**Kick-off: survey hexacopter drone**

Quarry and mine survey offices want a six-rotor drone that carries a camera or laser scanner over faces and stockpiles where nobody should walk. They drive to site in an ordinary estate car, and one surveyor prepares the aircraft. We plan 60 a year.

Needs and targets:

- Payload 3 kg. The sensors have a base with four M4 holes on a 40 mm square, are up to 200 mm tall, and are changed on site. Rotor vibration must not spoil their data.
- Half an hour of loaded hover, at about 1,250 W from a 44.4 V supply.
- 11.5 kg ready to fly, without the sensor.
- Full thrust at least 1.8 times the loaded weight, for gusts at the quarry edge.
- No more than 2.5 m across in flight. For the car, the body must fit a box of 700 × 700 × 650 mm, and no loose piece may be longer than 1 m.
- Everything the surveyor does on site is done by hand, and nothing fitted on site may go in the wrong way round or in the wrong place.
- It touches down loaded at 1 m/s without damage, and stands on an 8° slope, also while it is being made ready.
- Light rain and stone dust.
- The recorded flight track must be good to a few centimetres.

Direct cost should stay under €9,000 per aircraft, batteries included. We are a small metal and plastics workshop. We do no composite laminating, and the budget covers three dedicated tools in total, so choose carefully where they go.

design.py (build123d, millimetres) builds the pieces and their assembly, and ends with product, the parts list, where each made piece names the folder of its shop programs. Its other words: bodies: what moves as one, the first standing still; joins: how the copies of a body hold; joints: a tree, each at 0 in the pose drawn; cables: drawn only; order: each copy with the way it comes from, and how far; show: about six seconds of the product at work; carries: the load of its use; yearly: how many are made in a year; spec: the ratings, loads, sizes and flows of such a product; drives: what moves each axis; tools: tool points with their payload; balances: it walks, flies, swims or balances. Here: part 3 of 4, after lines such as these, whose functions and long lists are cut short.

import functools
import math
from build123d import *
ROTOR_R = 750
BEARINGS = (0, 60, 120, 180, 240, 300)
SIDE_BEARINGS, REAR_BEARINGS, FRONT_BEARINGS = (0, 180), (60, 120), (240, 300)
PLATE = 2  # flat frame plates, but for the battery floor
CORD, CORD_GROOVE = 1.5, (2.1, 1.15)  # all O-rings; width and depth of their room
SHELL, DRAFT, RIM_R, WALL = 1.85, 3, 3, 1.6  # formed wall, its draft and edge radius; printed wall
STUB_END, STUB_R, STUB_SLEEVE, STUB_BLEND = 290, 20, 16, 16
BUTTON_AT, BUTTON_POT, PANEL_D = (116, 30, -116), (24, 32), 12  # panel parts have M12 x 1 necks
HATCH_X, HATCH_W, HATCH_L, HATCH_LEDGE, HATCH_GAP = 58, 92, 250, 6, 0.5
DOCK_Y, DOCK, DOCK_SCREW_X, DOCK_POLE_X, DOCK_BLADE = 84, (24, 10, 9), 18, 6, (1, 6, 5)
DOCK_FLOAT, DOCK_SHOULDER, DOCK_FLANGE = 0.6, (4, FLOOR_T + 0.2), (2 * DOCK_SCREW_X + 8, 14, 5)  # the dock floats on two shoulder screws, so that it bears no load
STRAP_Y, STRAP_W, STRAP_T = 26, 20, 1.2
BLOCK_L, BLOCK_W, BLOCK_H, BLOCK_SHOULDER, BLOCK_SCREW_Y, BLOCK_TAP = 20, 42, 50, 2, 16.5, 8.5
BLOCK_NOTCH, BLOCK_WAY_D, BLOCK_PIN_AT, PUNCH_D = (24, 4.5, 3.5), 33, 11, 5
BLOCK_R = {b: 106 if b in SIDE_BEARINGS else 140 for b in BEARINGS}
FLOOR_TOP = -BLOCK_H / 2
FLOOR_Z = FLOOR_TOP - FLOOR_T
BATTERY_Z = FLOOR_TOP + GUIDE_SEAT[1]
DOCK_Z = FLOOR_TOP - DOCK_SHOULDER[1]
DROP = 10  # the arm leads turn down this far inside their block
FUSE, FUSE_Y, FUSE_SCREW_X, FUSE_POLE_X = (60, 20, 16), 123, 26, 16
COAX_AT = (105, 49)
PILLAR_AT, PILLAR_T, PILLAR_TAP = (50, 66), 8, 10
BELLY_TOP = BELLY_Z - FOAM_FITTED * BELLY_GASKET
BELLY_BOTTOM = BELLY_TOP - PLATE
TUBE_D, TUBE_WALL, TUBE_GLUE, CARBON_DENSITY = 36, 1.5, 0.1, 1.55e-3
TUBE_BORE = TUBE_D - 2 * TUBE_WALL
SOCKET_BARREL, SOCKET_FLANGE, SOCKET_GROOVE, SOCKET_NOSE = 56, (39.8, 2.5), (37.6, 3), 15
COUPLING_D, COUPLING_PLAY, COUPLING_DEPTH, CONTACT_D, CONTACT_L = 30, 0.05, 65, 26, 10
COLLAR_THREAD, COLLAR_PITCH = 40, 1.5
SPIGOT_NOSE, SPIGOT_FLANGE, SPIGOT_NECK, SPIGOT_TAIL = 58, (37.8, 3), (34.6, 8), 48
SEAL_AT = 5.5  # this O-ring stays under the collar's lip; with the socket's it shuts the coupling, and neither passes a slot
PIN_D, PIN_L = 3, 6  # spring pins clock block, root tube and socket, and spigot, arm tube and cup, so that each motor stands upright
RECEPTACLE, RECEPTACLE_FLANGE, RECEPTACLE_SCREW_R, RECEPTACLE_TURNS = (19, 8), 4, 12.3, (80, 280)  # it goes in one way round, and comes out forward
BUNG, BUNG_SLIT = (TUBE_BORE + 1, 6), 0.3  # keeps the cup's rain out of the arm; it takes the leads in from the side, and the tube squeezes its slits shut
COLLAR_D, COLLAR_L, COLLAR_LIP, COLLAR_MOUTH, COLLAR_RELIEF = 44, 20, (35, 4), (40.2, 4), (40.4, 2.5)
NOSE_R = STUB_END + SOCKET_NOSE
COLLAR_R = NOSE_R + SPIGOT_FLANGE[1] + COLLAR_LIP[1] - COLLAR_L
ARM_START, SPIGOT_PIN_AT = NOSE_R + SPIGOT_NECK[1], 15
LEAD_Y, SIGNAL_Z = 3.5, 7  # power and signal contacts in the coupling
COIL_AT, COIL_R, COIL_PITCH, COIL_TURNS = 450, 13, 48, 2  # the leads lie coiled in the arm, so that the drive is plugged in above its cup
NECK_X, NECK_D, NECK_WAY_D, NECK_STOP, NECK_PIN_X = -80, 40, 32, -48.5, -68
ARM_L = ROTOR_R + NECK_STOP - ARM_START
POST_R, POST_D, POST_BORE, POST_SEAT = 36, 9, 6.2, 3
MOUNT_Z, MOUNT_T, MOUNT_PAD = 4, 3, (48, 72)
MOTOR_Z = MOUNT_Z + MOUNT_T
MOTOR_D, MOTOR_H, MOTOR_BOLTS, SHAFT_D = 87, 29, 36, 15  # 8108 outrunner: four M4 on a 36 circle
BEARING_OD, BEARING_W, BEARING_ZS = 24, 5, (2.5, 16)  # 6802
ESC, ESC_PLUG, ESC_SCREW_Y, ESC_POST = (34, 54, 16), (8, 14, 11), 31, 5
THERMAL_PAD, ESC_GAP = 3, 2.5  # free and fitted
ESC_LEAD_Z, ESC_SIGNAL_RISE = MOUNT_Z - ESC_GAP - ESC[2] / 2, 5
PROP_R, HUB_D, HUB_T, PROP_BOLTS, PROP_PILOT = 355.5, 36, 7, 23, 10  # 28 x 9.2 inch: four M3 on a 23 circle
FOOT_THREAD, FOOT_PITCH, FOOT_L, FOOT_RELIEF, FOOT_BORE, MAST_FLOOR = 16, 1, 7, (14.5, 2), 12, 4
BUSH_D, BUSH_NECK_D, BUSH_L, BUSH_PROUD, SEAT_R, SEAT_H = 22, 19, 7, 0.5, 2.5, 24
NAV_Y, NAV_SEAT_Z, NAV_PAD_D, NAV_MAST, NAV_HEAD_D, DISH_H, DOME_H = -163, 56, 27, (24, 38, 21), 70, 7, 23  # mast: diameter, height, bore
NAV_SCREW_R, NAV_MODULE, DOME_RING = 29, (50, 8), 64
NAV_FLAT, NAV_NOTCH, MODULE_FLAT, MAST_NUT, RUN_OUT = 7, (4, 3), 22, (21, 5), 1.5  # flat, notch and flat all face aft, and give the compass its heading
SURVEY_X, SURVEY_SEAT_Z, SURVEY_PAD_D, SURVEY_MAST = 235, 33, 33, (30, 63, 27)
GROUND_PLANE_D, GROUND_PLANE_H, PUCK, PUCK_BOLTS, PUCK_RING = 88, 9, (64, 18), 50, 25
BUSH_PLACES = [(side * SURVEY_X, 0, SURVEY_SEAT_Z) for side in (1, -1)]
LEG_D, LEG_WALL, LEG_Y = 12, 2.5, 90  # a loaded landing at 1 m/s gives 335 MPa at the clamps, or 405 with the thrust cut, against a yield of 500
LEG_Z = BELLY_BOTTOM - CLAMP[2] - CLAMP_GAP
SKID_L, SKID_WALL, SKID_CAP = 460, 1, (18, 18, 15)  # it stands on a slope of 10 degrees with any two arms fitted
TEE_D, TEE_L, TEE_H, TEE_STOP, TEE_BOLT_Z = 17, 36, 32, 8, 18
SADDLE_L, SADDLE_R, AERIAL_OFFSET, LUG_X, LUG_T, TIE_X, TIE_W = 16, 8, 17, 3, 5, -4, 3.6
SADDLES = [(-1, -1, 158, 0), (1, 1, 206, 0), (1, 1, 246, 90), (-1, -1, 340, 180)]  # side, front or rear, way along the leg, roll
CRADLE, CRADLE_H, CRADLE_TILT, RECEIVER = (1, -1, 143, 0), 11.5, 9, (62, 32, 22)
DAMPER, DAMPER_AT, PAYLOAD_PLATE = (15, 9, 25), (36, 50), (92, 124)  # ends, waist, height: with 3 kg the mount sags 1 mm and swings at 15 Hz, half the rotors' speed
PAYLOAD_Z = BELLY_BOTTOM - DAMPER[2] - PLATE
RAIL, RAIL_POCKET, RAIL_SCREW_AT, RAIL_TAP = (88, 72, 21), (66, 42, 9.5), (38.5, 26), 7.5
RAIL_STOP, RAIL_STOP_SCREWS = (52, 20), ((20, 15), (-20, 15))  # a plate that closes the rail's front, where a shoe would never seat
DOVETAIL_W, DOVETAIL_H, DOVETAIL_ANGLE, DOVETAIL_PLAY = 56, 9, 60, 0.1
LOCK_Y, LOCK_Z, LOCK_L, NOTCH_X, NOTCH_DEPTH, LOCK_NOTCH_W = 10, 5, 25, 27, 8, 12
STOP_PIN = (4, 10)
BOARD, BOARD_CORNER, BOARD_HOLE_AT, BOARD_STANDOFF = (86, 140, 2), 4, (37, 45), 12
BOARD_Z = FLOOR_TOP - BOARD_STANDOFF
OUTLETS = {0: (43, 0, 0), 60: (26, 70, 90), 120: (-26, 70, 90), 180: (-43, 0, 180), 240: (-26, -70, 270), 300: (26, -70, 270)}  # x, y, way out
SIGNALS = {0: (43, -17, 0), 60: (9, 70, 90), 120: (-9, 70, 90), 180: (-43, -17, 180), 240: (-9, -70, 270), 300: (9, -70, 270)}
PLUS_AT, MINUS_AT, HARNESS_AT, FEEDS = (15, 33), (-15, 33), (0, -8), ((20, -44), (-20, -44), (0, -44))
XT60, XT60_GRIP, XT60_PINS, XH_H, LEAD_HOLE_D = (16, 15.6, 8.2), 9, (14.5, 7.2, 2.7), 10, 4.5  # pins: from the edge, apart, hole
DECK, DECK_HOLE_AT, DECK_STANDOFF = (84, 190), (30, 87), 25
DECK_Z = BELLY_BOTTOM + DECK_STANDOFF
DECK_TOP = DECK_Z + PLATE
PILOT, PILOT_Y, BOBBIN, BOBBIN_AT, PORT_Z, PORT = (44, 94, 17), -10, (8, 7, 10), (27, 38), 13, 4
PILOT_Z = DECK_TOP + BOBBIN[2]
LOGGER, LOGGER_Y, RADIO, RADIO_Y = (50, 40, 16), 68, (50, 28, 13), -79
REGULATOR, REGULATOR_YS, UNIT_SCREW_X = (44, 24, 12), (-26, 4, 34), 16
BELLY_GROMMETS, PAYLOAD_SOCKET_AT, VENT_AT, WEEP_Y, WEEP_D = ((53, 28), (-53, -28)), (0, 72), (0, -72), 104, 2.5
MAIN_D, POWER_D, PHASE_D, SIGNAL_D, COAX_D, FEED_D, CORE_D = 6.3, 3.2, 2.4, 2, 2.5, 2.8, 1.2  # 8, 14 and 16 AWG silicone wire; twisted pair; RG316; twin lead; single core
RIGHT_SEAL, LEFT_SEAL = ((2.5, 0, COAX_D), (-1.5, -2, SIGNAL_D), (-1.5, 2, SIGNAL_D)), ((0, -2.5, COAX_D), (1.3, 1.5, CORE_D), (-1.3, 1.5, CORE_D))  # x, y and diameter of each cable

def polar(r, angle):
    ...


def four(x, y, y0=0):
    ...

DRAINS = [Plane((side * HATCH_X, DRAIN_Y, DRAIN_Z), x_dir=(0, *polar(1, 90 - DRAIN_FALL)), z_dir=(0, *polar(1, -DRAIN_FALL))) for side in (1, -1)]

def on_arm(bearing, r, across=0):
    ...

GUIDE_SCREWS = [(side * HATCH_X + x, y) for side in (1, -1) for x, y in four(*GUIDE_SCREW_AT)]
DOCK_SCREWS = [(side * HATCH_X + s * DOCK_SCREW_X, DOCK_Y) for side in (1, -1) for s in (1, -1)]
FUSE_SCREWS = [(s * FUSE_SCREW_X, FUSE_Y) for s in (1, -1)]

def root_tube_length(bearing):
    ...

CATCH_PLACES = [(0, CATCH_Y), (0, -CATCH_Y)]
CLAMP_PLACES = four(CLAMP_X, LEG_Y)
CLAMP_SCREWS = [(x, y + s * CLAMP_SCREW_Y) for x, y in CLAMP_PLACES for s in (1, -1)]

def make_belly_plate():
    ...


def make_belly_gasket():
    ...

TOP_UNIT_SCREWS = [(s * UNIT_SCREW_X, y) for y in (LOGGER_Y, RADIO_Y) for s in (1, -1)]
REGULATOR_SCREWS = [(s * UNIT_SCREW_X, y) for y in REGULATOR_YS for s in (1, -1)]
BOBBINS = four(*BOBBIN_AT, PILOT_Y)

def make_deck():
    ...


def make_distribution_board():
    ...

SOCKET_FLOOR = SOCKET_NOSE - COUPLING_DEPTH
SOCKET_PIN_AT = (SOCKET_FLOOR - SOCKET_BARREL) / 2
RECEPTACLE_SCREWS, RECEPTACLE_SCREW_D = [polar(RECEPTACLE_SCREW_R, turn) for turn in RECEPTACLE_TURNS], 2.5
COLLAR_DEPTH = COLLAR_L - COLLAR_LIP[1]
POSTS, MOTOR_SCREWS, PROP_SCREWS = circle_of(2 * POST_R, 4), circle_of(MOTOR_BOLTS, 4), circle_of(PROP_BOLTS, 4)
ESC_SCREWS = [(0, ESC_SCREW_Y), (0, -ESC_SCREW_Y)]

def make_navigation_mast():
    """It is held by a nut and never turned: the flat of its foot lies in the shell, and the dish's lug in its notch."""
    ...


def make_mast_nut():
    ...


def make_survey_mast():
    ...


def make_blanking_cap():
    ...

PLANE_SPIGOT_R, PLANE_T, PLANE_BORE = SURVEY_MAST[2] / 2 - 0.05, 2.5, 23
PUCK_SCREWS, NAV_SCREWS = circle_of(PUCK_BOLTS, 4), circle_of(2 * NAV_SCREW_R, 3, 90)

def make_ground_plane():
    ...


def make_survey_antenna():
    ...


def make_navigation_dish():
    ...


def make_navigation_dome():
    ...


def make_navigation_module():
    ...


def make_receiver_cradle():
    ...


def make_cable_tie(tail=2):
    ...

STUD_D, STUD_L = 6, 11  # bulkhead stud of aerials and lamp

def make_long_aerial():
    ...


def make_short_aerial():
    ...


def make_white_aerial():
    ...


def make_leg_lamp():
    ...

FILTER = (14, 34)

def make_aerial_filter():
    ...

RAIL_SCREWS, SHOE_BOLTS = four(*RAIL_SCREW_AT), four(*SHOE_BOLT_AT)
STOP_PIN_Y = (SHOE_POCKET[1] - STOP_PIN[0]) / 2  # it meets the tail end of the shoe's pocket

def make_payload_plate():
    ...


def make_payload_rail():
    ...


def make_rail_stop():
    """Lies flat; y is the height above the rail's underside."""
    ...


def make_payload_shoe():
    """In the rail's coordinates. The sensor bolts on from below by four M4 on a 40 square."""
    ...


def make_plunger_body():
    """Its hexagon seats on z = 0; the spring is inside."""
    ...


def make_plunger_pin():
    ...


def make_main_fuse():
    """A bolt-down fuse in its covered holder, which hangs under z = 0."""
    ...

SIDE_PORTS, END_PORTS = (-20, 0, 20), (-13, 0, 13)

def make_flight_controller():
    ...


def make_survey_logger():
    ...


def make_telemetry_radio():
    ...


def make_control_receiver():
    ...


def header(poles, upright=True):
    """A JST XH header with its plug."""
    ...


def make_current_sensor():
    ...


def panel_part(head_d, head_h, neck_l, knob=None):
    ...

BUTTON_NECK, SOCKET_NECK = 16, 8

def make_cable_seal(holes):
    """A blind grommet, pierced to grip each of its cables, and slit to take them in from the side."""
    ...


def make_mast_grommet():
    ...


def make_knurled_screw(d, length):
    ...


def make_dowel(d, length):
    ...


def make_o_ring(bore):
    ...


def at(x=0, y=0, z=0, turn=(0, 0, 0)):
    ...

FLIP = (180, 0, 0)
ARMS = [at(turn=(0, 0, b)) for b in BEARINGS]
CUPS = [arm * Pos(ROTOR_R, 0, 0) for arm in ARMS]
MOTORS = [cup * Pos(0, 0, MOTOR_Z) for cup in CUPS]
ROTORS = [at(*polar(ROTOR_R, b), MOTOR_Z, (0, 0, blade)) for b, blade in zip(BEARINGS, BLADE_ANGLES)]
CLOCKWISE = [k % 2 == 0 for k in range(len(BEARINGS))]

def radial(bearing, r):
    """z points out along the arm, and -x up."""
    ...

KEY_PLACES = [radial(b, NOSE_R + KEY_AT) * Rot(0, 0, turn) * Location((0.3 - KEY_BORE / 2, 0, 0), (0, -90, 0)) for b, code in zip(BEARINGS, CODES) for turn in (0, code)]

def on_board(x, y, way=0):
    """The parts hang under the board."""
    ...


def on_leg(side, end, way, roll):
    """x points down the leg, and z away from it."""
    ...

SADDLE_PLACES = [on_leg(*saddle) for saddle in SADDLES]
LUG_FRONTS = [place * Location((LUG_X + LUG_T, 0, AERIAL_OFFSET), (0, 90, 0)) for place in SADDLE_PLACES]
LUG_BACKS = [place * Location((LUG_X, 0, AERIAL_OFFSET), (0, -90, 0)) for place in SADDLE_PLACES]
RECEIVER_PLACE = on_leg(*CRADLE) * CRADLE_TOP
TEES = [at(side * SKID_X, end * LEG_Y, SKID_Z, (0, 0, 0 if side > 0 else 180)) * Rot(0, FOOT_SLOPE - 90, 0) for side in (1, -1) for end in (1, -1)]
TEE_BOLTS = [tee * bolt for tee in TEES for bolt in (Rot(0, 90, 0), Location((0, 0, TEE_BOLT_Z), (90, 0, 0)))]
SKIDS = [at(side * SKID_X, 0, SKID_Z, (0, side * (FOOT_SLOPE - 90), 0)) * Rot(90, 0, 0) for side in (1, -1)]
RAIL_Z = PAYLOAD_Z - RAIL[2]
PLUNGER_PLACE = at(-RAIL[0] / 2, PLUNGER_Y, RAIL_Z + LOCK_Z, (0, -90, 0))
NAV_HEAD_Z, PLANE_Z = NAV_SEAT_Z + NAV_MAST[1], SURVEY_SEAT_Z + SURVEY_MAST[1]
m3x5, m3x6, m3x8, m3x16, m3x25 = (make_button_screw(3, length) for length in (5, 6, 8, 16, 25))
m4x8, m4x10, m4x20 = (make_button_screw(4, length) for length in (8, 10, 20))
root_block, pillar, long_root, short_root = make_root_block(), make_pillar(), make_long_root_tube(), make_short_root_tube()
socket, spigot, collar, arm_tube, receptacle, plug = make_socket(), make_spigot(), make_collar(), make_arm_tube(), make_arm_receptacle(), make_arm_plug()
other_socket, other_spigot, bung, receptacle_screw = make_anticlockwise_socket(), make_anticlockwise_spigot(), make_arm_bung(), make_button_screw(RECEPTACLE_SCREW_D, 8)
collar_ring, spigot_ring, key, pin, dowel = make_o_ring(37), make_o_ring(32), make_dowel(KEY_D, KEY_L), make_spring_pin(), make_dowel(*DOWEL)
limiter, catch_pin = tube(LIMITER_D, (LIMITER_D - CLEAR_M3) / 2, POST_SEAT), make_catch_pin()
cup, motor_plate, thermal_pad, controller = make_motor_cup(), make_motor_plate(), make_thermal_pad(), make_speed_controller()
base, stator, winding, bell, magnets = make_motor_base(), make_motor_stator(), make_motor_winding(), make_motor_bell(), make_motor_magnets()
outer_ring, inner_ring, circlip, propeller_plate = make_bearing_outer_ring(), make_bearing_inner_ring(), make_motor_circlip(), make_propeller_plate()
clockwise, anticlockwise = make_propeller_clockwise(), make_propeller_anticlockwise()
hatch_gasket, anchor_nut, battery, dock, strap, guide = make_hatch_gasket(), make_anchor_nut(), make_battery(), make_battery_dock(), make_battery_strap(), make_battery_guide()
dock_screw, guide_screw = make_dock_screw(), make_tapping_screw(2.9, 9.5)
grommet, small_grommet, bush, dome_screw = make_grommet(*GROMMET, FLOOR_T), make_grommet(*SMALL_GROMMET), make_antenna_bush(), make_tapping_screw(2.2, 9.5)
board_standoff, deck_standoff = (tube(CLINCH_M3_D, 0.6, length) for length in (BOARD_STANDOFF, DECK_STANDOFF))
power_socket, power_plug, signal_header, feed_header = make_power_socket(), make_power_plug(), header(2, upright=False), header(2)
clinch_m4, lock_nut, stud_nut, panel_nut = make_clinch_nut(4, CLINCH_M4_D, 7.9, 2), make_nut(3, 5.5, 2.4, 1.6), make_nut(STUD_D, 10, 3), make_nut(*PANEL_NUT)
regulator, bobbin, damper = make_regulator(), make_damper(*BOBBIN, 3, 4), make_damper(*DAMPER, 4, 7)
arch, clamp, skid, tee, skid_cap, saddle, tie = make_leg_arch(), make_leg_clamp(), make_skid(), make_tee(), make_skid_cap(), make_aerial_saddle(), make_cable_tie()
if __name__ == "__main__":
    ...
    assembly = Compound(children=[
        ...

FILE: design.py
        *[at(x, y, FLOOR_TOP) * m4x10 for x, y in four(*PILLAR_AT)],  # Pillar screw
        *[at(s * HATCH_X, DOCK_Y, DOCK_Z) * dock for s in (1, -1)],  # Battery dock
        *[at(x, y, FLOOR_TOP) * dock_screw for x, y in DOCK_SCREWS],  # Dock screw
        at(0, FUSE_Y, FLOOR_Z) * make_main_fuse(),  # Main fuse-1
        *[at(x, y, FLOOR_TOP) * m3x8 for x, y in FUSE_SCREWS],  # Fuse screw
        *[at(s * HATCH_X, 0, FLOOR_TOP, (0, 0, turn)) * guide for s in (1, -1) for turn in (0, 180)],  # Battery guide
        *[at(x, y, FLOOR_Z, FLIP) * guide_screw for x, y in GUIDE_SCREWS],  # Guide screw
        *[at(s * HATCH_X, 0, BATTERY_Z) * battery for s in (1, -1)],  # Battery
        *[at(x, y, FLOOR_Z) * strap for x, y in four(HATCH_X, STRAP_Y)],  # Battery strap
        *[at(x, y, FLOOR_TOP, FLIP) * board_standoff for x, y in four(*BOARD_HOLE_AT)],  # Board standoff
        at(z=BOARD_Z, turn=(0, 180, 0)) * make_distribution_board(),  # Distribution board-1
        *[on_board(x, y) * m3x8 for x, y in four(*BOARD_HOLE_AT)],  # Board screw
        *[on_board(*OUTLETS[b]) * power_socket for b in BEARINGS],  # Power socket
        *[on_board(*OUTLETS[b]) * power_plug for b in BEARINGS],  # Power plug
        *[on_board(*SIGNALS[b]) * signal_header for b in BEARINGS],  # Signal header
        *[on_board(x, y) * feed_header for x, y in FEEDS],  # Feed header
        on_board(*HARNESS_AT) * header(10),  # Harness header-1
        on_board(*PLUS_AT) * make_current_sensor(),  # Current sensor-1
        *[radial(b, BLOCK_R[b] + BLOCK_SHOULDER) * long_root for b in SIDE_BEARINGS],  # Long root tube
        *[radial(b, BLOCK_R[b] + BLOCK_SHOULDER) * short_root for b in REAR_BEARINGS + FRONT_BEARINGS],  # Short root tube
        *[at(*on_arm(b, BLOCK_R[b] + BLOCK_PIN_AT), BLOCK_H / 2 - BLOCK_NOTCH[1] - PIN_L, (0, 0, b)) * pin for b in BEARINGS],  # Root pin
        *[radial(b, STUB_END) * socket for b in BEARINGS[0::2]],  # Socket
        *[radial(b, STUB_END) * other_socket for b in BEARINGS[1::2]],  # Anticlockwise socket
        *[arm * Pos(STUB_END + SOCKET_PIN_AT, 0, TUBE_D / 2 - PIN_L) * pin for arm in ARMS],  # Socket pin
        *[radial(b, STUB_END + SOCKET_FLOOR) * receptacle for b in BEARINGS],  # Arm receptacle
        *[radial(b, STUB_END + SOCKET_FLOOR) * Pos(x, y, RECEPTACLE_FLANGE / 2) * receptacle_screw for b in BEARINGS for x, y in RECEPTACLE_SCREWS],  # Receptacle screw
        *[radial(b, STUB_END + SOCKET_FLANGE[1] + SOCKET_GROOVE[1] / 2) * collar_ring for b in BEARINGS],  # Collar ring
        *[radial(b, NOSE_R) * spigot for b in BEARINGS[0::2]],  # Spigot
        *[radial(b, NOSE_R) * other_spigot for b in BEARINGS[1::2]],  # Anticlockwise spigot
        *[place * key for place in KEY_PLACES],  # Arm key
        *[radial(b, NOSE_R + SEAL_AT) * spigot_ring for b in BEARINGS],  # Spigot ring
        *[radial(b, NOSE_R - SPIGOT_NOSE) * plug for b in BEARINGS],  # Arm plug
        *[radial(b, COLLAR_R) * collar for b in BEARINGS],  # Collar
        *[radial(b, ARM_START) * arm_tube for b in BEARINGS],  # Arm tube
        *[arm * Pos(ARM_START + SPIGOT_PIN_AT, 0, -TUBE_D / 2) * pin for arm in ARMS],  # Spigot pin
        *[radial(b, ARM_START + ARM_L - BUNG[1]) * bung for b in BEARINGS],  # Arm bung
        *[place * cup for place in CUPS],  # Motor cup

        *[place * Pos(x, y, MOUNT_Z - POST_SEAT) * limiter for place in CUPS for x, y in POSTS],  # Cup sleeve
        *[place * Pos(NECK_PIN_X, 0, -NECK_D / 2) * pin for place in CUPS],  # Neck pin
        *[place * Pos(0, 0, MOUNT_Z) * motor_plate for place in CUPS],  # Motor plate
        *[place * Location((x, y, MOUNT_Z - POST_SEAT), FLIP) * m3x6 for place in CUPS for x, y in POSTS],  # Cup screw
        *[place * Location((x, y, MOUNT_Z), FLIP) * m4x8 for place in CUPS for x, y in MOTOR_SCREWS],  # Motor screw
        *[place * Pos(0, 0, MOUNT_Z - THERMAL_PAD) * thermal_pad for place in CUPS],  # Thermal pad
        *[place * Pos(0, 0, MOUNT_Z) * controller for place in CUPS],  # Speed controller
        *[place * Location((x, y, MOUNT_Z - ESC_POST), FLIP) * m3x8 for place in CUPS for x, y in ESC_SCREWS],  # Controller screw
        *[place * base for place in MOTORS],  # Motor base
        *[place * stator for place in MOTORS],  # Motor stator
        *[place * winding for place in MOTORS],  # Motor winding
        *[place * Pos(0, 0, z) * outer_ring for place in MOTORS for z in BEARING_ZS],  # Motor bearing outer ring
        *[place * Pos(0, 0, z) * inner_ring for place in ROTORS for z in BEARING_ZS],  # Motor bearing inner ring
        *[place * bell for place in ROTORS],  # Motor bell
        *[place * magnets for place in ROTORS],  # Motor magnets
        *[place * Pos(0, 0, BEARING_ZS[0] - 1) * circlip for place in ROTORS],  # Motor circlip
        *[place * Pos(0, 0, MOTOR_H) * clockwise for place in ROTORS[0::2]],  # Clockwise propeller
        *[place * Pos(0, 0, MOTOR_H) * anticlockwise for place in ROTORS[1::2]],  # Anticlockwise propeller
        *[place * Pos(0, 0, MOTOR_H + HUB_T) * propeller_plate for place in ROTORS],  # Propeller plate
        *[place * Pos(x, y, MOTOR_H + HUB_T + PLATE) * m3x16 for place in ROTORS for x, y in PROP_SCREWS],  # Propeller screw
        *[at(*foot) * bush for foot in BUSH_PLACES],  # Antenna bush
        at(0, NAV_Y, NAV_SEAT_Z) * make_navigation_mast(),  # Navigation mast-1
        at(0, NAV_Y, NAV_SEAT_Z - SHELL, FLIP) * make_mast_nut(),  # Mast nut-1
        at(0, NAV_Y, NAV_SEAT_Z) * make_mast_grommet(),  # Mast grommet-1
        at(0, NAV_Y, NAV_HEAD_Z) * make_navigation_dish(),  # Navigation dish-1
        at(0, NAV_Y, NAV_HEAD_Z + 2) * make_navigation_module(),  # Navigation module-1
        at(0, NAV_Y, NAV_HEAD_Z + DISH_H - CORD_GROOVE[1] / 2) * make_o_ring(DOME_RING),  # Dome ring-1
        at(0, NAV_Y, NAV_HEAD_Z + DISH_H) * make_navigation_dome(),  # Navigation dome-1
        *[at(x, NAV_Y + y, NAV_HEAD_Z + DISH_H - 3.5, FLIP) * dome_screw for x, y in NAV_SCREWS],  # Dome screw
        at(SURVEY_X, 0, SURVEY_SEAT_Z) * make_survey_mast(),  # Survey mast-1
        at(SURVEY_X, 0, PLANE_Z) * make_ground_plane(),  # Ground plane-1
        at(SURVEY_X, 0, PLANE_Z + GROUND_PLANE_H - CORD_GROOVE[1] / 2) * make_o_ring(PUCK_RING),  # Antenna ring-1
        at(SURVEY_X, 0, PLANE_Z + GROUND_PLANE_H) * make_survey_antenna(),  # Survey antenna-1
        *[at(SURVEY_X + x, y, PLANE_Z + GROUND_PLANE_H - PLANE_T, FLIP) * m3x6 for x, y in PUCK_SCREWS],  # Antenna screw
        at(-SURVEY_X, 0, SURVEY_SEAT_Z) * make_blanking_cap(),  # Blanking cap-1
        at(z=BELLY_BOTTOM) * make_belly_plate(),  # Belly plate-1
        at(z=BELLY_TOP) * make_belly_gasket(),  # Belly gasket-1
        *[at(x, y, BELLY_BOTTOM, FLIP) * m4x10 for x, y in four(*PILLAR_AT)],  # Belly screw
        *[at(x, y, BELLY_TOP) * clinch_m4 for x, y in CLAMP_SCREWS],  # Clamp nut
        at(*BELLY_GROMMETS[0], BELLY_BOTTOM) * make_cable_seal(RIGHT_SEAL),  # Right cable seal-1
        at(*BELLY_GROMMETS[1], BELLY_BOTTOM) * make_cable_seal(LEFT_SEAL),  # Left cable seal-1
        at(*PAYLOAD_SOCKET_AT, BELLY_BOTTOM, FLIP) * panel_part(16, 3, SOCKET_NECK, (12, 12)),  # Payload socket-1
        at(*VENT_AT, BELLY_BOTTOM, FLIP) * panel_part(16, 6, SOCKET_NECK),  # Vent-1
        *[at(x, y, BELLY_TOP) * panel_nut for x, y in (PAYLOAD_SOCKET_AT, VENT_AT)],  # Panel nut
        *[at(x, y, BELLY_BOTTOM) * deck_standoff for x, y in four(*DECK_HOLE_AT)],  # Deck standoff
        at(z=DECK_Z) * make_deck(),  # Deck-1
        *[at(x, y, DECK_TOP) * m3x8 for x, y in four(*DECK_HOLE_AT)],  # Deck screw
        *[at(x, y, DECK_TOP) * bobbin for x, y in BOBBINS],  # Controller damper
        *[at(x, y, DECK_Z, FLIP) * m3x5 for x, y in BOBBINS],  # Lower bobbin screw
        at(0, PILOT_Y, PILOT_Z) * make_flight_controller(),  # Flight controller-1
        *[at(x, y, PILOT_Z + PLATE) * m3x5 for x, y in BOBBINS],  # Upper bobbin screw
        at(0, LOGGER_Y, DECK_TOP) * make_survey_logger(),  # Survey logger-1
        at(0, RADIO_Y, DECK_TOP) * make_telemetry_radio(),  # Telemetry radio-1
        *[at(x, y, DECK_Z, FLIP) * m3x6 for x, y in TOP_UNIT_SCREWS],  # Unit screw
        *[at(0, y, DECK_Z, FLIP) * regulator for y in REGULATOR_YS[:2]],  # Avionics regulator
        at(0, REGULATOR_YS[2], DECK_Z, FLIP) * regulator,  # Payload regulator-1
        *[at(x, y, DECK_TOP) * m3x6 for x, y in REGULATOR_SCREWS],  # Regulator screw
        *[at(x, y, BELLY_BOTTOM - DAMPER[2]) * damper for x, y in four(*DAMPER_AT)],  # Payload damper
        *[at(x, y, BELLY_TOP) * m4x8 for x, y in four(*DAMPER_AT)],  # Upper damper screw
        at(z=PAYLOAD_Z) * make_payload_plate(),  # Payload plate-1
        *[at(x, y, PAYLOAD_Z, FLIP) * m4x8 for x, y in four(*DAMPER_AT)],  # Lower damper screw
        *[at(x, y, BELLY_BOTTOM) * catch_pin for x, y in CATCH_PLACES],  # Catch pin
        *[at(x, y, BELLY_TOP) * m4x10 for x, y in CATCH_PLACES],  # Catch screw
        at(z=RAIL_Z) * make_payload_rail(),  # Payload rail-1
        *[at(x, y, PAYLOAD_Z + PLATE) * m4x8 for x, y in RAIL_SCREWS],  # Rail screw
        at(0, STOP_PIN_Y, RAIL_Z + DOVETAIL_H - 4) * make_dowel(*STOP_PIN),  # Stop pin-1
        at(0, -RAIL[1] / 2, RAIL_Z, (90, 0, 0)) * make_rail_stop(),  # Rail stop-1
        *[at(x, -RAIL[1] / 2 - PLATE, RAIL_Z + z, (90, 0, 0)) * m4x8 for x, z in RAIL_STOP_SCREWS],  # Rail stop screw
        at(z=RAIL_Z) * make_payload_shoe(),  # Payload shoe-1
        at(-NOTCH_X - LOCK_L, LOCK_Y, RAIL_Z + LOCK_Z, (0, -90, 0)) * make_knurled_screw(4, LOCK_L),  # Lock screw-1
        PLUNGER_PLACE * make_plunger_body(),  # Plunger body-1
        PLUNGER_PLACE * make_plunger_pin(),  # Plunger pin-1
        *[at(0, end * LEG_Y) * arch for end in (1, -1)],  # Leg arch
        *[at(x, y, LEG_Z, turn) * clamp for turn in (FLIP, (0, 0, 0)) for x, y in CLAMP_PLACES],  # Leg clamp
        *[at(x, y, 2 * LEG_Z - BELLY_BOTTOM, FLIP) * m4x20 for x, y in CLAMP_SCREWS],  # Clamp screw
        *[place * tee for place in TEES],  # Tee
        *[place * skid for place in SKIDS],  # Skid
        *[place * Rot(*turn) * Pos(0, 0, SKID_L / 2) * skid_cap for place in SKIDS for turn in ((0, 0, 0), FLIP)],  # Skid cap
        *[place * Pos(0, 0, (TEE_D + 1) / 2) * m3x25 for place in TEE_BOLTS],  # Tee bolt
        *[place * Location((0, 0, -(TEE_D + 1) / 2), FLIP) * lock_nut for place in TEE_BOLTS],  # Tee nut
        *[place * saddle for place in SADDLE_PLACES],  # Aerial saddle
        on_leg(*CRADLE) * make_receiver_cradle(),  # Receiver cradle-1
        SADDLE_PLACES[0] * make_cable_tie(tail=72),  # Long cable tie-1
        *[place * tie for place in (*SADDLE_PLACES[1:], on_leg(*CRADLE))],  # Cable tie
        LUG_FRONTS[0] * make_long_aerial(),  # Long aerial-1
        LUG_FRONTS[1] * make_short_aerial(),  # Short aerial-1
        LUG_FRONTS[2] * make_white_aerial(),  # White aerial-1
        LUG_FRONTS[3] * make_leg_lamp(),  # Leg lamp-1
        LUG_BACKS[1] * make_aerial_filter(),  # Aerial filter-1
        *[LUG_BACKS[k] * stud_nut for k in (0, 2, 3)],  # Stud nut
        RECEIVER_PLACE * make_control_receiver(),  # Control receiver-1
    ])


# ======== Cables
def cable(d, finish, corners, place=at()):
    """A lead from corner to corner, each rounded to a radius of 3.5 diameters."""
    points = [Vector(p) if isinstance(p, Vector) else (place * Pos(*p)).position for p in corners]
    ways = [(b - a).normalized() for a, b in zip(points, points[1:])]
    stations = [(points[0], ways[0])]
    for corner, before, after in zip(points[1:], ways, ways[1:]):
        reach = 3.5 * d * math.tan(math.radians(before.get_angle(after)) / 2)
        stations += [(corner - before * reach, before), (corner + after * reach, after)]
    stations.append((points[-1], ways[-1]))
    return {"d": d, "finish": finish, "through": [["frame", [round(v, 2) for v in p], [round(v, 3) for v in way]] for p, way in stations]}


def spot(place, x=0, y=0, z=0):
    return (place * Pos(x, y, z)).position


RED, BLACK, GREY = "red rubber", "black rubber", "grey rubber"
PARTS_Z, DOCK_BUS_Z = BOARD_Z - BOARD[2], DOCK_Z - DOCK_FLANGE[2] / 2
PILOT_PORT_Z, PILOT_SIDE, PILOT_NOSE, PILOT_TAIL = PILOT_Z + PORT_Z, PILOT[0] / 2 + PORT, PILOT_Y - PILOT[1] / 2 - PORT, PILOT_Y + PILOT[1] / 2 + PORT
UNDER_DECK_Z, REGULATOR_END, LOGGER_PORT_Z, UNIT_END = DECK_Z - REGULATOR[2] / 2, REGULATOR[0] / 2 + PORT, DECK_TOP + LOGGER[2] / 2, LOGGER[0] / 2 + PORT


def coiled(y, rise, start):
    """One lead from the spigot to its controller, wound loosely from the angle start."""
    coil = [(COIL_AT + k * COIL_PITCH / 4, *polar(COIL_R, start + 90 * k)) for k in range(4 * COIL_TURNS + 1)]
    return [(COIL_AT - COIL_PITCH, y, rise), *coil, *((x, y, ESC_LEAD_Z + rise) for x in (coil[-1][0] + COIL_PITCH, ROTOR_R - ESC[0] / 2 - ESC_PLUG[0]))]


def arm_cables(bearing, arm, cup):
    inner, outer, drop = STUB_END + SOCKET_FLOOR - RECEPTACLE[1], NOSE_R - SPIGOT_NOSE + CONTACT_L, BLOCK_R[bearing] - DROP
    outlet, header_place, esc_z = on_board(*OUTLETS[bearing]), on_board(*SIGNALS[bearing]), ESC_LEAD_Z
    leads = []
    for y, start, finish in ((LEAD_Y, 0, BLACK), (-LEAD_Y, 180, RED)):  # pin 1 of the XT60 is minus, pin 2 plus
        turn_in = [] if bearing in SIDE_BEARINGS else [spot(outlet, 30 + y * math.sin(math.radians(2 * bearing)), -y, XT60[2] / 2)]
        leads.append(cable(POWER_D, finish, [(inner, y, 0), (drop, y, 0), (drop, y, PARTS_Z - XT60[2] / 2), *turn_in, spot(outlet, XT60_GRIP, -y, XT60[2] / 2)], arm))
        leads.append(cable(POWER_D, finish, [(outer, y, 0), *coiled(y, 0, start)], arm))
    leads.append(cable(SIGNAL_D, GREY, [(inner, 0, SIGNAL_Z), (drop, 0, SIGNAL_Z), (drop, 0, PARTS_Z - 13), spot(header_place, 30, 0, 13), spot(header_place, 16, 0, 3), spot(header_place, 3, 0, 3)], arm))
    leads.append(cable(SIGNAL_D, GREY, [(outer, 0, SIGNAL_Z), *coiled(0, ESC_SIGNAL_RISE, 90)], arm))
    for y, finish in ((-3.5, RED), (0, "yellow rubber"), (3.5, BLACK)):
        leads.append(cable(PHASE_D, finish, [(ESC[0] / 2, y, esc_z - 2), (39, y, esc_z - 2), (39, y, MOTOR_Z + 2), (29, y, MOTOR_Z + 2)], cup))
    return leads


def battery_cables():
    pole_z, inner, outer, loop_z = DOCK_Z - 12, HATCH_X - DOCK_POLE_X, HATCH_X + DOCK_POLE_X, PARTS_Z - 26
    port = HATCH_X - DOCK_FLANGE[0] / 2
    return [*[cable(MAIN_D, finish, [(s * inner, DOCK_Y, pole_z), (s * inner, DOCK_Y, loop_z), (x + 2 * s, DOCK_Y - 14, loop_z), (x, y, loop_z), (x, y, PARTS_Z)])
              for s, finish, (x, y) in ((1, RED, PLUS_AT), (-1, BLACK, MINUS_AT))],
            *[cable(MAIN_D, finish, [(s * outer, DOCK_Y, pole_z), (s * outer, DOCK_Y, loop_z - 9), (s * FUSE_POLE_X, FUSE_Y, loop_z - 9), (s * FUSE_POLE_X, FUSE_Y, FLOOR_Z - FUSE[2] - 4)])
              for s, finish in ((1, BLACK), (-1, RED))],
            cable(SIGNAL_D, GREY, [(x, DOCK_Y + y, DOCK_BUS_Z) for x, y in ((port, 0), (port / 2, 0), (0, port / 2), (-port / 2, 0), (-port, 0))])]  # its bight lets the docks float


def service_cables():
    """The leads between hull and belly. Each lies in a bight, so that the belly comes down 120, with its plugs in reach, before any is taut."""
    (rear, head_z), (left, centre, right), coax_x = (PILOT_Y + SIDE_PORTS[2], PARTS_Z - XH_H), END_PORTS, SURVEY_X + 3
    feeds = [cable(FEED_D, RED, [(x, y, head_z), (x, y, z), (s * 116, by, z), (s * 88, to, UNDER_DECK_Z), (s * REGULATOR_END, to, UNDER_DECK_Z)])
             for (x, y), to, (s, by, z) in zip(FEEDS, REGULATOR_YS, ((1, -44, -62), (-1, -44, -62), (-1, -6, -70)))]
    return feeds + [
        cable(3.4, GREY, [(*HARNESS_AT, head_z), (*HARNESS_AT, -62), (-96, 44, -62), (-96, 44, PILOT_PORT_Z), (-60, rear, PILOT_PORT_Z), (-PILOT_SIDE, rear, PILOT_PORT_Z)]),
        cable(3.4, BLACK, [(0, NAV_Y, NAV_HEAD_Z + 2), (0, NAV_Y, 10), (-10, NAV_Y + 3, -30), (-12, NAV_Y + 5, -62), (-92, -128, -70), (-82, -114, PILOT_PORT_Z), (left, -114, PILOT_PORT_Z), (left, PILOT_NOSE, PILOT_PORT_Z)]),
        cable(SIGNAL_D, RED, [(BUTTON_AT[0] - BUTTON_NECK, *BUTTON_AT[1:]), (86, *BUTTON_AT[1:]), (86, BUTTON_AT[1], -60), (62, rear, -60), (62, rear, PILOT_PORT_Z), (PILOT_SIDE, rear, PILOT_PORT_Z)]),
        cable(COAX_D, BLACK, [(coax_x, 0, PLANE_Z + GROUND_PLANE_H), (coax_x, 0, 21), (205, 0, 21), (150, 0, 34), (128, 16, 39), (*COAX_AT, 39), (*COAX_AT, -60), (96, 54, -108), (72, 54, -108), (72, 54, -58),
                              (40, 54, -58), (40, LOGGER_Y, -85), (40, LOGGER_Y, LOGGER_PORT_Z), (UNIT_END, LOGGER_Y, LOGGER_PORT_Z)]),
        cable(SIGNAL_D, GREY, [(HATCH_X + DOCK_FLANGE[0] / 2, DOCK_Y, DOCK_BUS_Z), (95, DOCK_Y, DOCK_BUS_Z), (95, DOCK_Y, PILOT_PORT_Z), (75, 120, PILOT_PORT_Z), (centre, 120, PILOT_PORT_Z), (centre, PILOT_TAIL, PILOT_PORT_Z)])]


def avionics_cables():
    port_z, side, low, end = PILOT_PORT_Z, PILOT_SIDE, UNDER_DECK_Z, REGULATOR_END
    front, middle, rear = (PILOT_Y + y for y in SIDE_PORTS)
    left, centre, right = END_PORTS
    radio_z, socket_z = DECK_TOP + RADIO[2] / 2, BELLY_BOTTOM + SOCKET_NECK
    (gx, gy), under, (sx, sy) = BELLY_GROMMETS[0], BELLY_BOTTOM - 11, PAYLOAD_SOCKET_AT
    right_coax, to_receiver, to_stick = ((gx + x, gy + y) for x, y, d in RIGHT_SEAL)
    left_coax, *lamp_cores = ((x - gx, y - gy) for x, y, d in LEFT_SEAL)
    leads = []
    for s, (x, y) in zip((0.65, -0.65), lamp_cores):
        down_the_leg = [spot(on_leg(-1, -1, way, 0), 0, s, -LEG_D / 2 - 3) for way in (110, 145, 180, 215, 250)]
        leads.append(cable(CORE_D, BLACK, [(-side, middle - s, port_z), (x, middle - s, port_z), (x, y, -120), (x, y, under - 3 + s), (-74, -72 - s, under - 3 + s), *down_the_leg,
                                           spot(LUG_FRONTS[3], 0, -s, -36), spot(LUG_FRONTS[3], 0, -s, -STUD_L)]))
    return leads + [
        cable(FEED_D, RED, [(-end, REGULATOR_YS[0], low), (-47, REGULATOR_YS[0], low), (-47, front, port_z), (-side, front, port_z)]),
        cable(FEED_D, RED, [(end, REGULATOR_YS[1], low), (47, REGULATOR_YS[1], low), (47, middle, port_z), (side, middle, port_z)]),
        cable(FEED_D, RED, [(end, REGULATOR_YS[2], low), (40, REGULATOR_YS[2], low), (40, 58, low), (sx + 2, sy, low), (sx + 2, sy, socket_z)]),
        cable(COAX_D, GREY, [(left, PILOT_TAIL, port_z), (left, 106, port_z), (sx - 2, 106, low), (sx - 2, sy, low), (sx - 2, sy, socket_z)]),
        cable(SIGNAL_D, GREY, [(right, RADIO_Y - 5, DECK_TOP + RADIO[2]), (right, RADIO_Y - 5, port_z), (right, PILOT_NOSE, port_z)]),
        cable(1.6, GREY, [(right, LOGGER_Y, DECK_TOP + LOGGER[2]), (right, LOGGER_Y, port_z), (right, PILOT_TAIL, port_z)]),
        cable(COAX_D, BLACK, [(-UNIT_END, RADIO_Y, radio_z), (-40, RADIO_Y, radio_z), (-40, -54, radio_z), (*left_coax, radio_z), (*left_coax, under), (-88, -72, under),
                              spot(LUG_FRONTS[0], 0, 0, -36), spot(LUG_FRONTS[0], 0, 0, -STUD_L)]),
        cable(COAX_D, BLACK, [(UNIT_END, RADIO_Y, radio_z), (40, RADIO_Y, radio_z), (40, -54, radio_z), (58, -30, radio_z), (*right_coax, radio_z), (*right_coax, under), (90, 72, under),
                              spot(on_leg(1, 1, 135, 0), 0, 0, 14), spot(LUG_BACKS[1], 0, 0, FILTER[1] + 12), spot(LUG_BACKS[1], 0, 0, FILTER[1])]),
        cable(SIGNAL_D, BLACK, [(side, front, port_z), (to_receiver[0], front, port_z), (*to_receiver, -115), (*to_receiver, under), (76, -50, under),
                                spot(RECEIVER_PLACE, -54, 14, -1), spot(RECEIVER_PLACE, -45, 0, RECEIVER[2] / 2), spot(RECEIVER_PLACE, -RECEIVER[0] / 2 - PORT, 0, RECEIVER[2] / 2)]),
        cable(SIGNAL_D, BLACK, [(-UNIT_END, LOGGER_Y, LOGGER_PORT_Z), (-40, LOGGER_Y, LOGGER_PORT_Z), (-36, 43, LOGGER_PORT_Z), (to_stick[0], 43, LOGGER_PORT_Z), (*to_stick, -127), (*to_stick, under - 3), (80, 66, under - 3),
                                spot(on_leg(1, 1, 150, 90), 0, 0, AERIAL_OFFSET), spot(LUG_FRONTS[2], 0, 0, -40), spot(LUG_FRONTS[2], 0, 0, -STUD_L)])]


# ======== Product
def copies(name, count, first=1):
    return [f"{name}-{k}" for k in range(first, first + count)]


def share(name, each, k):
    """The copies that belong to arm k, counted from 1."""
    return copies(name, each, each * (k - 1) + 1)


def made(name, material, finish, **more):
    return {name: {"folder": name.lower().replace(" ", "_"), "material": material, "finish": finish, **more}}


def bought(name, what, finish=None, grams=None, **more):
    return {name: {"bought": what, **({"finish": finish} if finish else {}), **({"grams": grams} if grams else {}), **more}}


def carbon_tube(name, length, finish):
    what = f"roll-wrapped carbon tube {TUBE_D} x {TUBE_BORE:g} x {length:g}, 150 GPa, ground, cut and drilled"
    return bought(name, what, finish, round(math.pi * (TUBE_D - TUBE_WALL) * TUBE_WALL * length * CARBON_DENSITY), material="carbon fibre")


def thread(d, pitch, start, end, male=False):
    return {"male": male, "d": d, "pitch": pitch, "from": list(start), "to": list(end)}


def tapped(d, places, z0, z1):
    return [thread(d, {3: 0.5, 4: 0.7, 6: 1, PANEL_D: 1}[d], (x, y, z0), (x, y, z1)) for x, y in places]


def put(names, way=None, travel=None, **more):
    step = {"put": [names] if isinstance(names, str) else names, **more}
    return {**step, "from": [round(v, 4) for v in way], "travel": travel} if way else step


def way_of(place, way=(0, 0, 1)):
    return tuple(spot(place, *way) - spot(place))


ABOVE, BELOW, CENTRE = (0, 0, 1), (0, 0, -1), [(0, 0)]
ALU, ALU_HARD = "aluminium 6061-T6", "aluminium 7075-T6"
PAINT, DARK, OLIVE, BRIGHT, PLASTIC = "#5c6683 paint", "#25262b anodised aluminium", "#5d5f58 anodised aluminium", "aluminium", "black plastic"
MOTOR = "outrunner motor 8108, 36N42P, 100 rpm/V, 44.4 V 1000 W"
PLUNGER = "sprung index plunger M6, pin 3, stroke 4.5, 4 to 12 N"
MOTOR_FIXED, MOTOR_MOVING = (("Motor base", 1), ("Motor stator", 1), ("Motor winding", 1), ("Motor bearing outer ring", 2)), (("Motor bell", 1), ("Motor magnets", 1), ("Motor circlip", 1), ("Motor bearing inner ring", 2))
FOOT_MALE = [thread(FOOT_THREAD, FOOT_PITCH, (0, 0, -FOOT_RELIEF[1]), (0, 0, -FOOT_L), True)]
STUD = [thread(STUD_D, 1, (0, 0, 0), (0, 0, -STUD_L), True)]
UNIT_TAPS = tapped(3, [(UNIT_SCREW_X, 0), (-UNIT_SCREW_X, 0)], 0, 6)
SOCKET_THREADS = [thread(COLLAR_THREAD, COLLAR_PITCH, (0, 0, SOCKET_NOSE), (0, 0, SOCKET_FLANGE[1] + SOCKET_GROOVE[1]), True)]
SIX = range(1, len(BEARINGS) + 1)
ROOT_TUBES = dict(zip(SIDE_BEARINGS + REAR_BEARINGS + FRONT_BEARINGS, copies("Long root tube", 2) + copies("Short root tube", 4)))
RIB_NAMES = ["Nose rib", "Tail rib", "Right front rib", "Right rear rib", "Left front rib", "Left rear rib"]
RIB_COPIES = [f"{name}-1" for name in RIB_NAMES]
SCREWS = {"ISO7380 M3x5": ("Lower bobbin screw", "Upper bobbin screw"), "ISO7380 M3x6": ("Cup screw", "Antenna screw", "Unit screw", "Regulator screw"),
          "ISO7380 M3x8": ("Board screw", "Fuse screw", "Controller screw", "Deck screw"), "ISO7380 M3x16": ("Propeller screw",), "ISO7380 M3x25": ("Tee bolt",),
          "ISO7380 M4x8": ("Ring screw", "Motor screw", "Upper damper screw", "Lower damper screw", "Rail screw", "Rail stop screw"), "ISO7380 M4x10": ("Floor screw", "Pillar screw", "Belly screw", "Catch screw"),
          "ISO7380 M4x20": ("Clamp screw",), "ISO7380 M2.5x8": ("Receptacle screw",), "TAPPING 2.2x9.5": ("Dome screw",), "TAPPING 2.9x9.5": ("Guide screw",), "ISO10511 M3": ("Tee nut",),
          "CLINCH M4": ("Clamp nut",), "STANDOFF M3x12": ("Board standoff",), "STANDOFF M3x25": ("Deck standoff",),
          "ISO2338 3x6": ("Block dowel",), "ISO2338 4x8": ("Arm key",), "ISO2338 4x10": ("Stop pin",),
          "ORING 37x1.5": ("Collar ring",), "ORING 32x1.5": ("Spigot ring",), "ORING 64x1.5": ("Dome ring",), "ORING 25x1.5": ("Antenna ring",)}
LEG_OF_SADDLE = ["Leg arch-1" if end > 0 else "Leg arch-2" for side, end, way, roll in (*SADDLES, CRADLE)]
SADDLE_NAMES, TIE_NAMES = copies("Aerial saddle", 4) + ["Receiver cradle-1"], ["Long cable tie-1"] + copies("Cable tie", 4)


def propeller(k):
    return f"{'Clockwise' if CLOCKWISE[k - 1] else 'Anticlockwise'} propeller-{(k + 1) // 2}"


def coded(name, k):
    """The socket or spigot of arm k."""
    return f"{name if CLOCKWISE[k - 1] else 'Anticlockwise ' + name.lower()}-{(k + 1) // 2}"


def motor_parts(parts, k):
    return [copy for name, each in parts for copy in share(name, each, k)]


def arm_joins(k, bearing):
    root, block, socket, spigot, arm, cup = ROOT_TUBES[bearing], f"Root block-{k}", coded("Socket", k), coded("Spigot", k), f"Arm tube-{k}", f"Motor cup-{k}"
    glued = [(root, block), (root, "Tub-1"), (root, "Upper shell-1"), (socket, root), (f"Arm plug-{k}", spigot), (spigot, arm), (arm, cup)]
    pressed = [(f"Root pin-{k}", block), (f"Socket pin-{k}", socket), (f"Spigot pin-{k}", spigot), (f"Neck pin-{k}", cup), (f"Arm bung-{k}", arm), (f"Power plug-{k}", f"Power socket-{k}")]
    return ([[a, b, "glue"] for a, b in glued] + [[a, b, "press"] for a, b in pressed]
            + joined(share("Arm key", 2, k), spigot, "press") + joined(share("Block dowel", 2, k), block, "press") + joined(share("Cup sleeve", 4, k), cup, "press"))


def joined(names, to, how):
    return [[name, to, how] for name in names]


def root_steps(k, bearing):
    """The root tube slides in along its stub, so that it is bonded in the block as it lies."""
    out = (*polar(1, bearing), 0)
    return [put(ROOT_TUBES[bearing], out, 30), put(f"Root pin-{k}", ABOVE, 15),
            {"group": f"socket {k}", "steps": [put(coded("Socket", k)), put(f"Collar ring-{k}", out, 25)]}, put(f"@socket {k}", out, 80), put(f"Socket pin-{k}", ABOVE, 15),
            put(f"Arm receptacle-{k}", out, 80), put(share("Receptacle screw", 2, k), out, 80)]


def arm_steps(k, bearing):
    out, inward = (*polar(1, bearing), 0), (*polar(-1, bearing), 0)
    drive = [put(motor_parts(MOTOR_FIXED + MOTOR_MOVING, k)), put(f"Motor plate-{k}", BELOW, 20), put(share("Motor screw", 4, k), BELOW, 20), put(f"Thermal pad-{k}", BELOW, 20),
             put(f"Speed controller-{k}", BELOW, 20), put(share("Controller screw", 2, k), BELOW, 30)]
    keys = [put(name, way_of(place), 15) for name, place in zip(share("Arm key", 2, k), KEY_PLACES[2 * k - 2:])]
    steps = [put(coded("Spigot", k)), *keys, put(f"Spigot ring-{k}", out, 50), put(f"Arm plug-{k}", inward, 20), put(f"Collar-{k}", out, 70), put(f"Arm tube-{k}", out, 50),
             put(f"Spigot pin-{k}", BELOW, 15), put(f"Arm bung-{k}", out, 15), put(f"Motor cup-{k}", out, 40), put(f"Neck pin-{k}", BELOW, 15), put(share("Cup sleeve", 4, k), ABOVE, 35),
             {"group": f"drive {k}", "steps": drive}, put(f"@drive {k}", ABOVE, 60), put(share("Cup screw", 4, k), BELOW, 45)]
    return [{"group": f"arm {k}", "steps": steps}, put(f"@arm {k}", out, 90)]


def rotor_steps(k):
    return [put(propeller(k), ABOVE, 30), put(f"Propeller plate-{k}", ABOVE, 20), put(share("Propeller screw", 4, k), ABOVE, 25)]


BOARD_PARTS = copies("Power socket", 6) + copies("Signal header", 6) + copies("Feed header", 3) + ["Harness header-1", "Current sensor-1"]
FRAME_STEPS = [
    put("Battery floor-1"), put(copies("Board standoff", 4), ABOVE, 20), put(copies("Floor grommet", 6) + ["Floor coax grommet-1"], ABOVE, 10),
    put(copies("Battery guide", 4), ABOVE, 20), put(copies("Guide screw", 8), BELOW, 15),
    *[step for k in SIX for step in ({"group": f"block {k}", "steps": [put(f"Root block-{k}"), put(share("Block dowel", 2, k), BELOW, 10)]}, put(f"@block {k}", ABOVE, 20))],
    put(copies("Floor screw", 12), BELOW, 15), put("Top ring-1", ABOVE, 20), put(copies("Ring screw", 12), ABOVE, 15), put("Coax grommet-1", ABOVE, 10),
    put(copies("Battery dock", 2) + ["Main fuse-1"], BELOW, 30), put(copies("Dock screw", 4) + copies("Fuse screw", 2), ABOVE, 70),
    put(copies("Pillar", 4), BELOW, 20), put(copies("Pillar screw", 4), ABOVE, 70),
    {"group": "board", "steps": [put("Distribution board-1"), put(BOARD_PARTS, BELOW, 15)]}, put("@board", BELOW, 130), put(copies("Board screw", 4), BELOW, 20),
    *[put(f"Power plug-{k}", (*polar(1, OUTLETS[b][2]), 0), 12) for k, b in zip(SIX, BEARINGS)]]
DECK_STEPS = [
    put("Deck-1"), put(copies("Controller damper", 4) + ["Survey logger-1", "Telemetry radio-1"], ABOVE, 20), put(copies("Lower bobbin screw", 4) + copies("Unit screw", 4), BELOW, 15),
    put(copies("Avionics regulator", 2) + ["Payload regulator-1"], BELOW, 20), put(copies("Regulator screw", 6), ABOVE, 15), put("Flight controller-1", ABOVE, 20), put(copies("Upper bobbin screw", 4), ABOVE, 35)]

RELEASE_STEPS = [
    put("Payload rail-1"), put("Stop pin-1", ABOVE, 20), put("Rail stop-1", (0, -1, 0), 20), put(copies("Rail stop screw", 2), (0, -1, 0), 20),
    put("Payload shoe-1", (0, 1, 0), 80), put("Lock screw-1", (-1, 0, 0), 30), put(["Plunger body-1", "Plunger pin-1"], (-1, 0, 0), 20),
    put("Payload plate-1", ABOVE, 20), put(copies("Rail screw", 4), ABOVE, 15)]
BELLY_STEPS = [
    put("Belly plate-1"), put(copies("Clamp nut", 8) + ["Belly gasket-1"], ABOVE, 10), put(copies("Deck standoff", 4), BELOW, 30),
    put(["Right cable seal-1", "Left cable seal-1", "Payload socket-1", "Vent-1"] + copies("Payload damper", 4), BELOW, 20), put(copies("Panel nut", 2) + copies("Upper damper screw", 4), ABOVE, 20),
    {"group": "release", "steps": RELEASE_STEPS}, put("@release", BELOW, 20), put(copies("Lower damper screw", 4), BELOW, 35),
    put(copies("Catch pin", 2), BELOW, 55), put(copies("Catch screw", 2), ABOVE, 30),
    {"group": "deck", "steps": DECK_STEPS}, put("@deck", ABOVE, 30), put(copies("Deck screw", 4), ABOVE, 20)]


def skid_steps(k):
    tees, bolts = share("Tee", 2, k), list(zip(share("Tee bolt", 4, k), share("Tee nut", 4, k), TEE_BOLTS[4 * k - 4:]))
    bolted = lambda some: [step for bolt, nut, place in some for step in (put(bolt, way_of(place), 30), put(nut, way_of(place, BELOW), 12))]
    caps = [put(name, (0, s, 0), 25) for name, s in zip(share("Skid cap", 2, k), (-1, 1))]
    return [{"group": f"skid {k}", "steps": [put(f"Skid-{k}"), put(tees[0], (0, 1, 0), SKID_L / 2), put(tees[1], (0, -1, 0), SKID_L / 2), *bolted(bolts[0::2]), *caps]},
            put(f"@skid {k}", way_of(TEES[2 * k - 2], BELOW), 35), *bolted(bolts[1::2])]


LEG_FITTING_STEPS = [
    *[step for name, tie, place in zip(SADDLE_NAMES, TIE_NAMES, (*SADDLE_PLACES, on_leg(*CRADLE))) for step in (put(name, way_of(place), 15), put(tie, in_place="tied"))],
    *[put(name, way_of(LUG_FRONTS[k]), 12) for k, name in enumerate(("Long aerial-1", "Short aerial-1", "White aerial-1", "Leg lamp-1"))],
    *[put(name, way_of(place), 8) for name, place in zip(("Stud nut-1", "Aerial filter-1", "Stud nut-2", "Stud nut-3"), LUG_BACKS)], put("Control receiver-1", way_of(RECEIVER_PLACE), 15)]
ROOF_STEPS = [  # the antennas go on while their leads hang free
    put("Upper shell-1"), put(copies("Anchor nut", 4) + copies("Antenna bush", 2), BELOW, 65), put(copies("Hatch drain", 2), DRAINS[0].z_dir, 50),
    put("Navigation mast-1", ABOVE, 20), put("Mast nut-1", BELOW, 65), put("Mast grommet-1", ABOVE, 70),
    {"group": "navigation head", "steps": [put("Navigation dish-1"), put(["Navigation module-1", "Dome ring-1"], ABOVE, 15), put("Navigation dome-1", ABOVE, 20), put(copies("Dome screw", 3), BELOW, 20)]},
    {"group": "survey head", "steps": [put("Ground plane-1"), put("Antenna ring-1", ABOVE, 10), put("Survey antenna-1", ABOVE, 15), put(copies("Antenna screw", 4), BELOW, 15), put("Survey mast-1", BELOW, 15)]},
    put("@navigation head", ABOVE, 20), put("@survey head", ABOVE, 20), put("Blanking cap-1", ABOVE, 20)]
LATCH_NAMES = ["Rear hatch screw-1", "Rear hatch screw-2", "Front hatch screw-2", "Front hatch screw-1"]  # as in LATCHES


def hatch_steps(k, lid, retainers):
    steps = [put(lid), put(f"Hatch gasket-{k}", BELOW, 10), put([f"Hatch washer-{k}", f"Hatch washer-{k + 2}"], ABOVE, 20), put([f"Front hatch screw-{k}", f"Rear hatch screw-{k}"], ABOVE, 40),
             put([f"Screw retainer-{n}" for n in retainers], BELOW, 12)]
    return [{"group": f"hatch {k}", "steps": steps}, put(f"@hatch {k}", ABOVE, 45)]


product = {
    "name": "Survey hexacopter, 1500 mm",
    "yearly": 60,
    "balances": True,
    "pieces": {
        **made("Tub", "ASA", PAINT), **made("Upper shell", "ASA", PAINT), **made("Right lid", "PA12", PAINT), **made("Left lid", "PA12", PAINT), **made("Button pot", "PA12", PAINT),
        **{name: made(name, "PA12", PLASTIC)[name] for name in RIB_NAMES},
        **made("Motor cup", "PA6-GF30", PAINT), **made("Navigation dish", "PA12", PAINT), **made("Navigation dome", "PA12", PAINT),
        **made("Tee", "PA12", PLASTIC), **made("Aerial saddle", "PA12", PLASTIC), **made("Receiver cradle", "PA12", PLASTIC), **made("Battery guide", "PA12", PLASTIC),
        **made("Hatch gasket", "foam", BLACK), **made("Belly gasket", "foam", BLACK), **made("Arm bung", "foam", BLACK), **made("Thermal pad", "silicone", GREY),
        **made("Battery floor", ALU, DARK), **made("Top ring", ALU, DARK), **made("Belly plate", ALU, DARK), **made("Payload plate", ALU, DARK), **made("Propeller plate", ALU, DARK),
        **made("Motor plate", ALU, BRIGHT), **made("Deck", "phenolic laminate", PLASTIC), **made("Distribution board", "FR4", "green plastic"),
        **made("Root block", ALU, BRIGHT), **made("Pillar", ALU, BRIGHT), **made("Hatch drain", ALU, PAINT), **made("Catch pin", ALU, DARK),
        **made("Socket", ALU_HARD, DARK, threads=SOCKET_THREADS), **made("Anticlockwise socket", ALU_HARD, DARK, threads=SOCKET_THREADS),
        **made("Spigot", ALU_HARD, DARK), **made("Anticlockwise spigot", ALU_HARD, DARK),
        **made("Collar", ALU, DARK, threads=[thread(COLLAR_THREAD, COLLAR_PITCH, (0, 0, COLLAR_MOUTH[1]), (0, 0, COLLAR_DEPTH - COLLAR_RELIEF[1]))]),
        **made("Antenna bush", ALU, BRIGHT, threads=[thread(FOOT_THREAD, FOOT_PITCH, (0, 0, 0), (0, 0, -BUSH_L))]), **made("Ground plane", ALU, BRIGHT),
        **made("Navigation mast", ALU, PAINT, threads=[thread(FOOT_THREAD, FOOT_PITCH, (0, 0, -RUN_OUT), (0, 0, -FOOT_L), True)]),
        **made("Survey mast", ALU, PAINT, threads=FOOT_MALE), **made("Blanking cap", ALU, PAINT, threads=FOOT_MALE),
        **made("Leg arch", ALU_HARD, DARK), **made("Leg clamp", ALU, DARK), **made("Skid", ALU, DARK), **made("Payload rail", ALU, OLIVE), **made("Rail stop", ALU, OLIVE), **made("Payload shoe", ALU, OLIVE),
        **carbon_tube("Arm tube", ARM_L, PAINT), **carbon_tube("Long root tube", root_tube_length(SIDE_BEARINGS[0]), PLASTIC), **carbon_tube("Short root tube", root_tube_length(REAR_BEARINGS[0]), PLASTIC),
        **bought("Motor base", MOTOR, DARK, 45, threads=tapped(4, MOTOR_SCREWS, 0, 6.5)), **bought("Motor stator", MOTOR, "steel", 68), **bought("Motor winding", MOTOR, "copper", 54),
        **bought("Motor bell", MOTOR, DARK, 64, threads=tapped(3, PROP_SCREWS, MOTOR_H, MOTOR_H - 7)), **bought("Motor magnets", MOTOR, "nickel", 30), **bought("Motor circlip", MOTOR, "blackened steel", 0.7),
        **bought("Motor bearing outer ring", MOTOR, "steel", 4.5), **bought("Motor bearing inner ring", MOTOR, "steel", 2.5),
        **bought("Clockwise propeller", "carbon propeller 28 x 9.2 inch, clockwise", "#75727f plastic", 92), **bought("Anticlockwise propeller", "carbon propeller 28 x 9.2 inch, anticlockwise", "#75727f plastic", 92),
        **bought("Speed controller", "potted field-oriented speed controller 52 V 60 A, limits set to 23 A in the phases and 18 A from the supply", DARK, 70),
        **bought("Arm receptacle", "round flanged blind-mate receptacle, vented, floating contacts, 2 x 40 A + 2 signal", "yellow plastic", 11), **bought("Arm plug", "round keyed blind-mate plug, 2 x 40 A + 2 signal", "yellow plastic", 11),
        **bought("Battery", "hard-case battery pack, lithium polymer 6S 22.2 V 16 Ah, with protection, thermistor and isolated CAN port", "#33363c plastic", 1980),
        **bought("Battery dock", "anti-spark blade connector 120 A + 4 signal", "yellow plastic", 16, threads=tapped(3, [(DOCK_SCREW_X, 0), (-DOCK_SCREW_X, 0)], 0, -DOCK_FLANGE[2])),
        **bought("Dock screw", "shoulder screw M3, shoulder 4 x 3.2", "stainless steel", threads=[thread(3, 0.5, (0, 0, -DOCK_SHOULDER[1]), (0, 0, -DOCK_SHOULDER[1] - 4), True)], material="stainless steel 304"),
        **bought("Main fuse", "MIDI fuse 58 V 125 A in a covered holder", PLASTIC, 40, threads=tapped(3, [(FUSE_SCREW_X, 0), (-FUSE_SCREW_X, 0)], 0, -8)),
        **bought("Battery strap", "hook-and-loop strap 20 x 330", "red fabric", 6, material="fabric"),
        **bought("Flight controller", "flight controller with three inertial units and barometer, 5 V 3 W", "#d9722b paint", 75),
        **bought("Survey logger", "dual-band GNSS logger with 433 MHz correction receiver, 5 V 1 W", "#8a8f98 paint", 45, threads=UNIT_TAPS), **bought("Telemetry radio", "telemetry radio 868 MHz and 2.4 GHz, 5 V 2 W", "#2f5fa8 paint", 30, threads=UNIT_TAPS),
        **bought("Avionics regulator", "DC-DC regulator, 60 V in, 5 V 3 A", DARK, 20, threads=UNIT_TAPS), **bought("Payload regulator", "DC-DC regulator, 60 V in, 12 V 5 A", DARK, 24, threads=UNIT_TAPS),
        **bought("Control receiver", "radio control receiver 5 V 0.5 W", "white plastic", 30),
        **bought("Navigation module", "GNSS receiver and compass module 5 V 0.5 W, with JST GH socket", "green plastic", 28),
        **bought("Survey antenna", "dual-band GNSS antenna", "#55535c plastic", 70, threads=tapped(3, PUCK_SCREWS, 0, 6)),
        **bought("Long aerial", "rod antenna 868 MHz", PLASTIC, 16, threads=STUD), **bought("Short aerial", "rod antenna 2.4 GHz", PLASTIC, 15, threads=STUD),
        **bought("White aerial", "stick antenna 433 MHz", "white plastic", 8, threads=STUD), **bought("Leg lamp", "LED status lamp 5 V 0.2 W, M6 stud", "#c8402e plastic", 4, threads=STUD),
        **bought("Aerial filter", "in-line band filter 2.4 GHz", "white plastic", 10, threads=tapped(6, CENTRE, 0, 7)),
        **bought("Power socket", "XT60PW socket 30 A", "yellow plastic", 4), **bought("Power plug", "XT60 plug 30 A", "yellow plastic", 4),
        **bought("Signal header", "JST XH side header with plug, 2 poles", "white plastic", 0.6), **bought("Feed header", "JST XH header with plug, 2 poles, 3 A", "white plastic", 0.6),
        **bought("Harness header", "JST XH header with plug, 10 poles", "white plastic", 2), **bought("Current sensor", "Hall current sensor 200 A, 5 V", "#2f5fa8 plastic", 12),
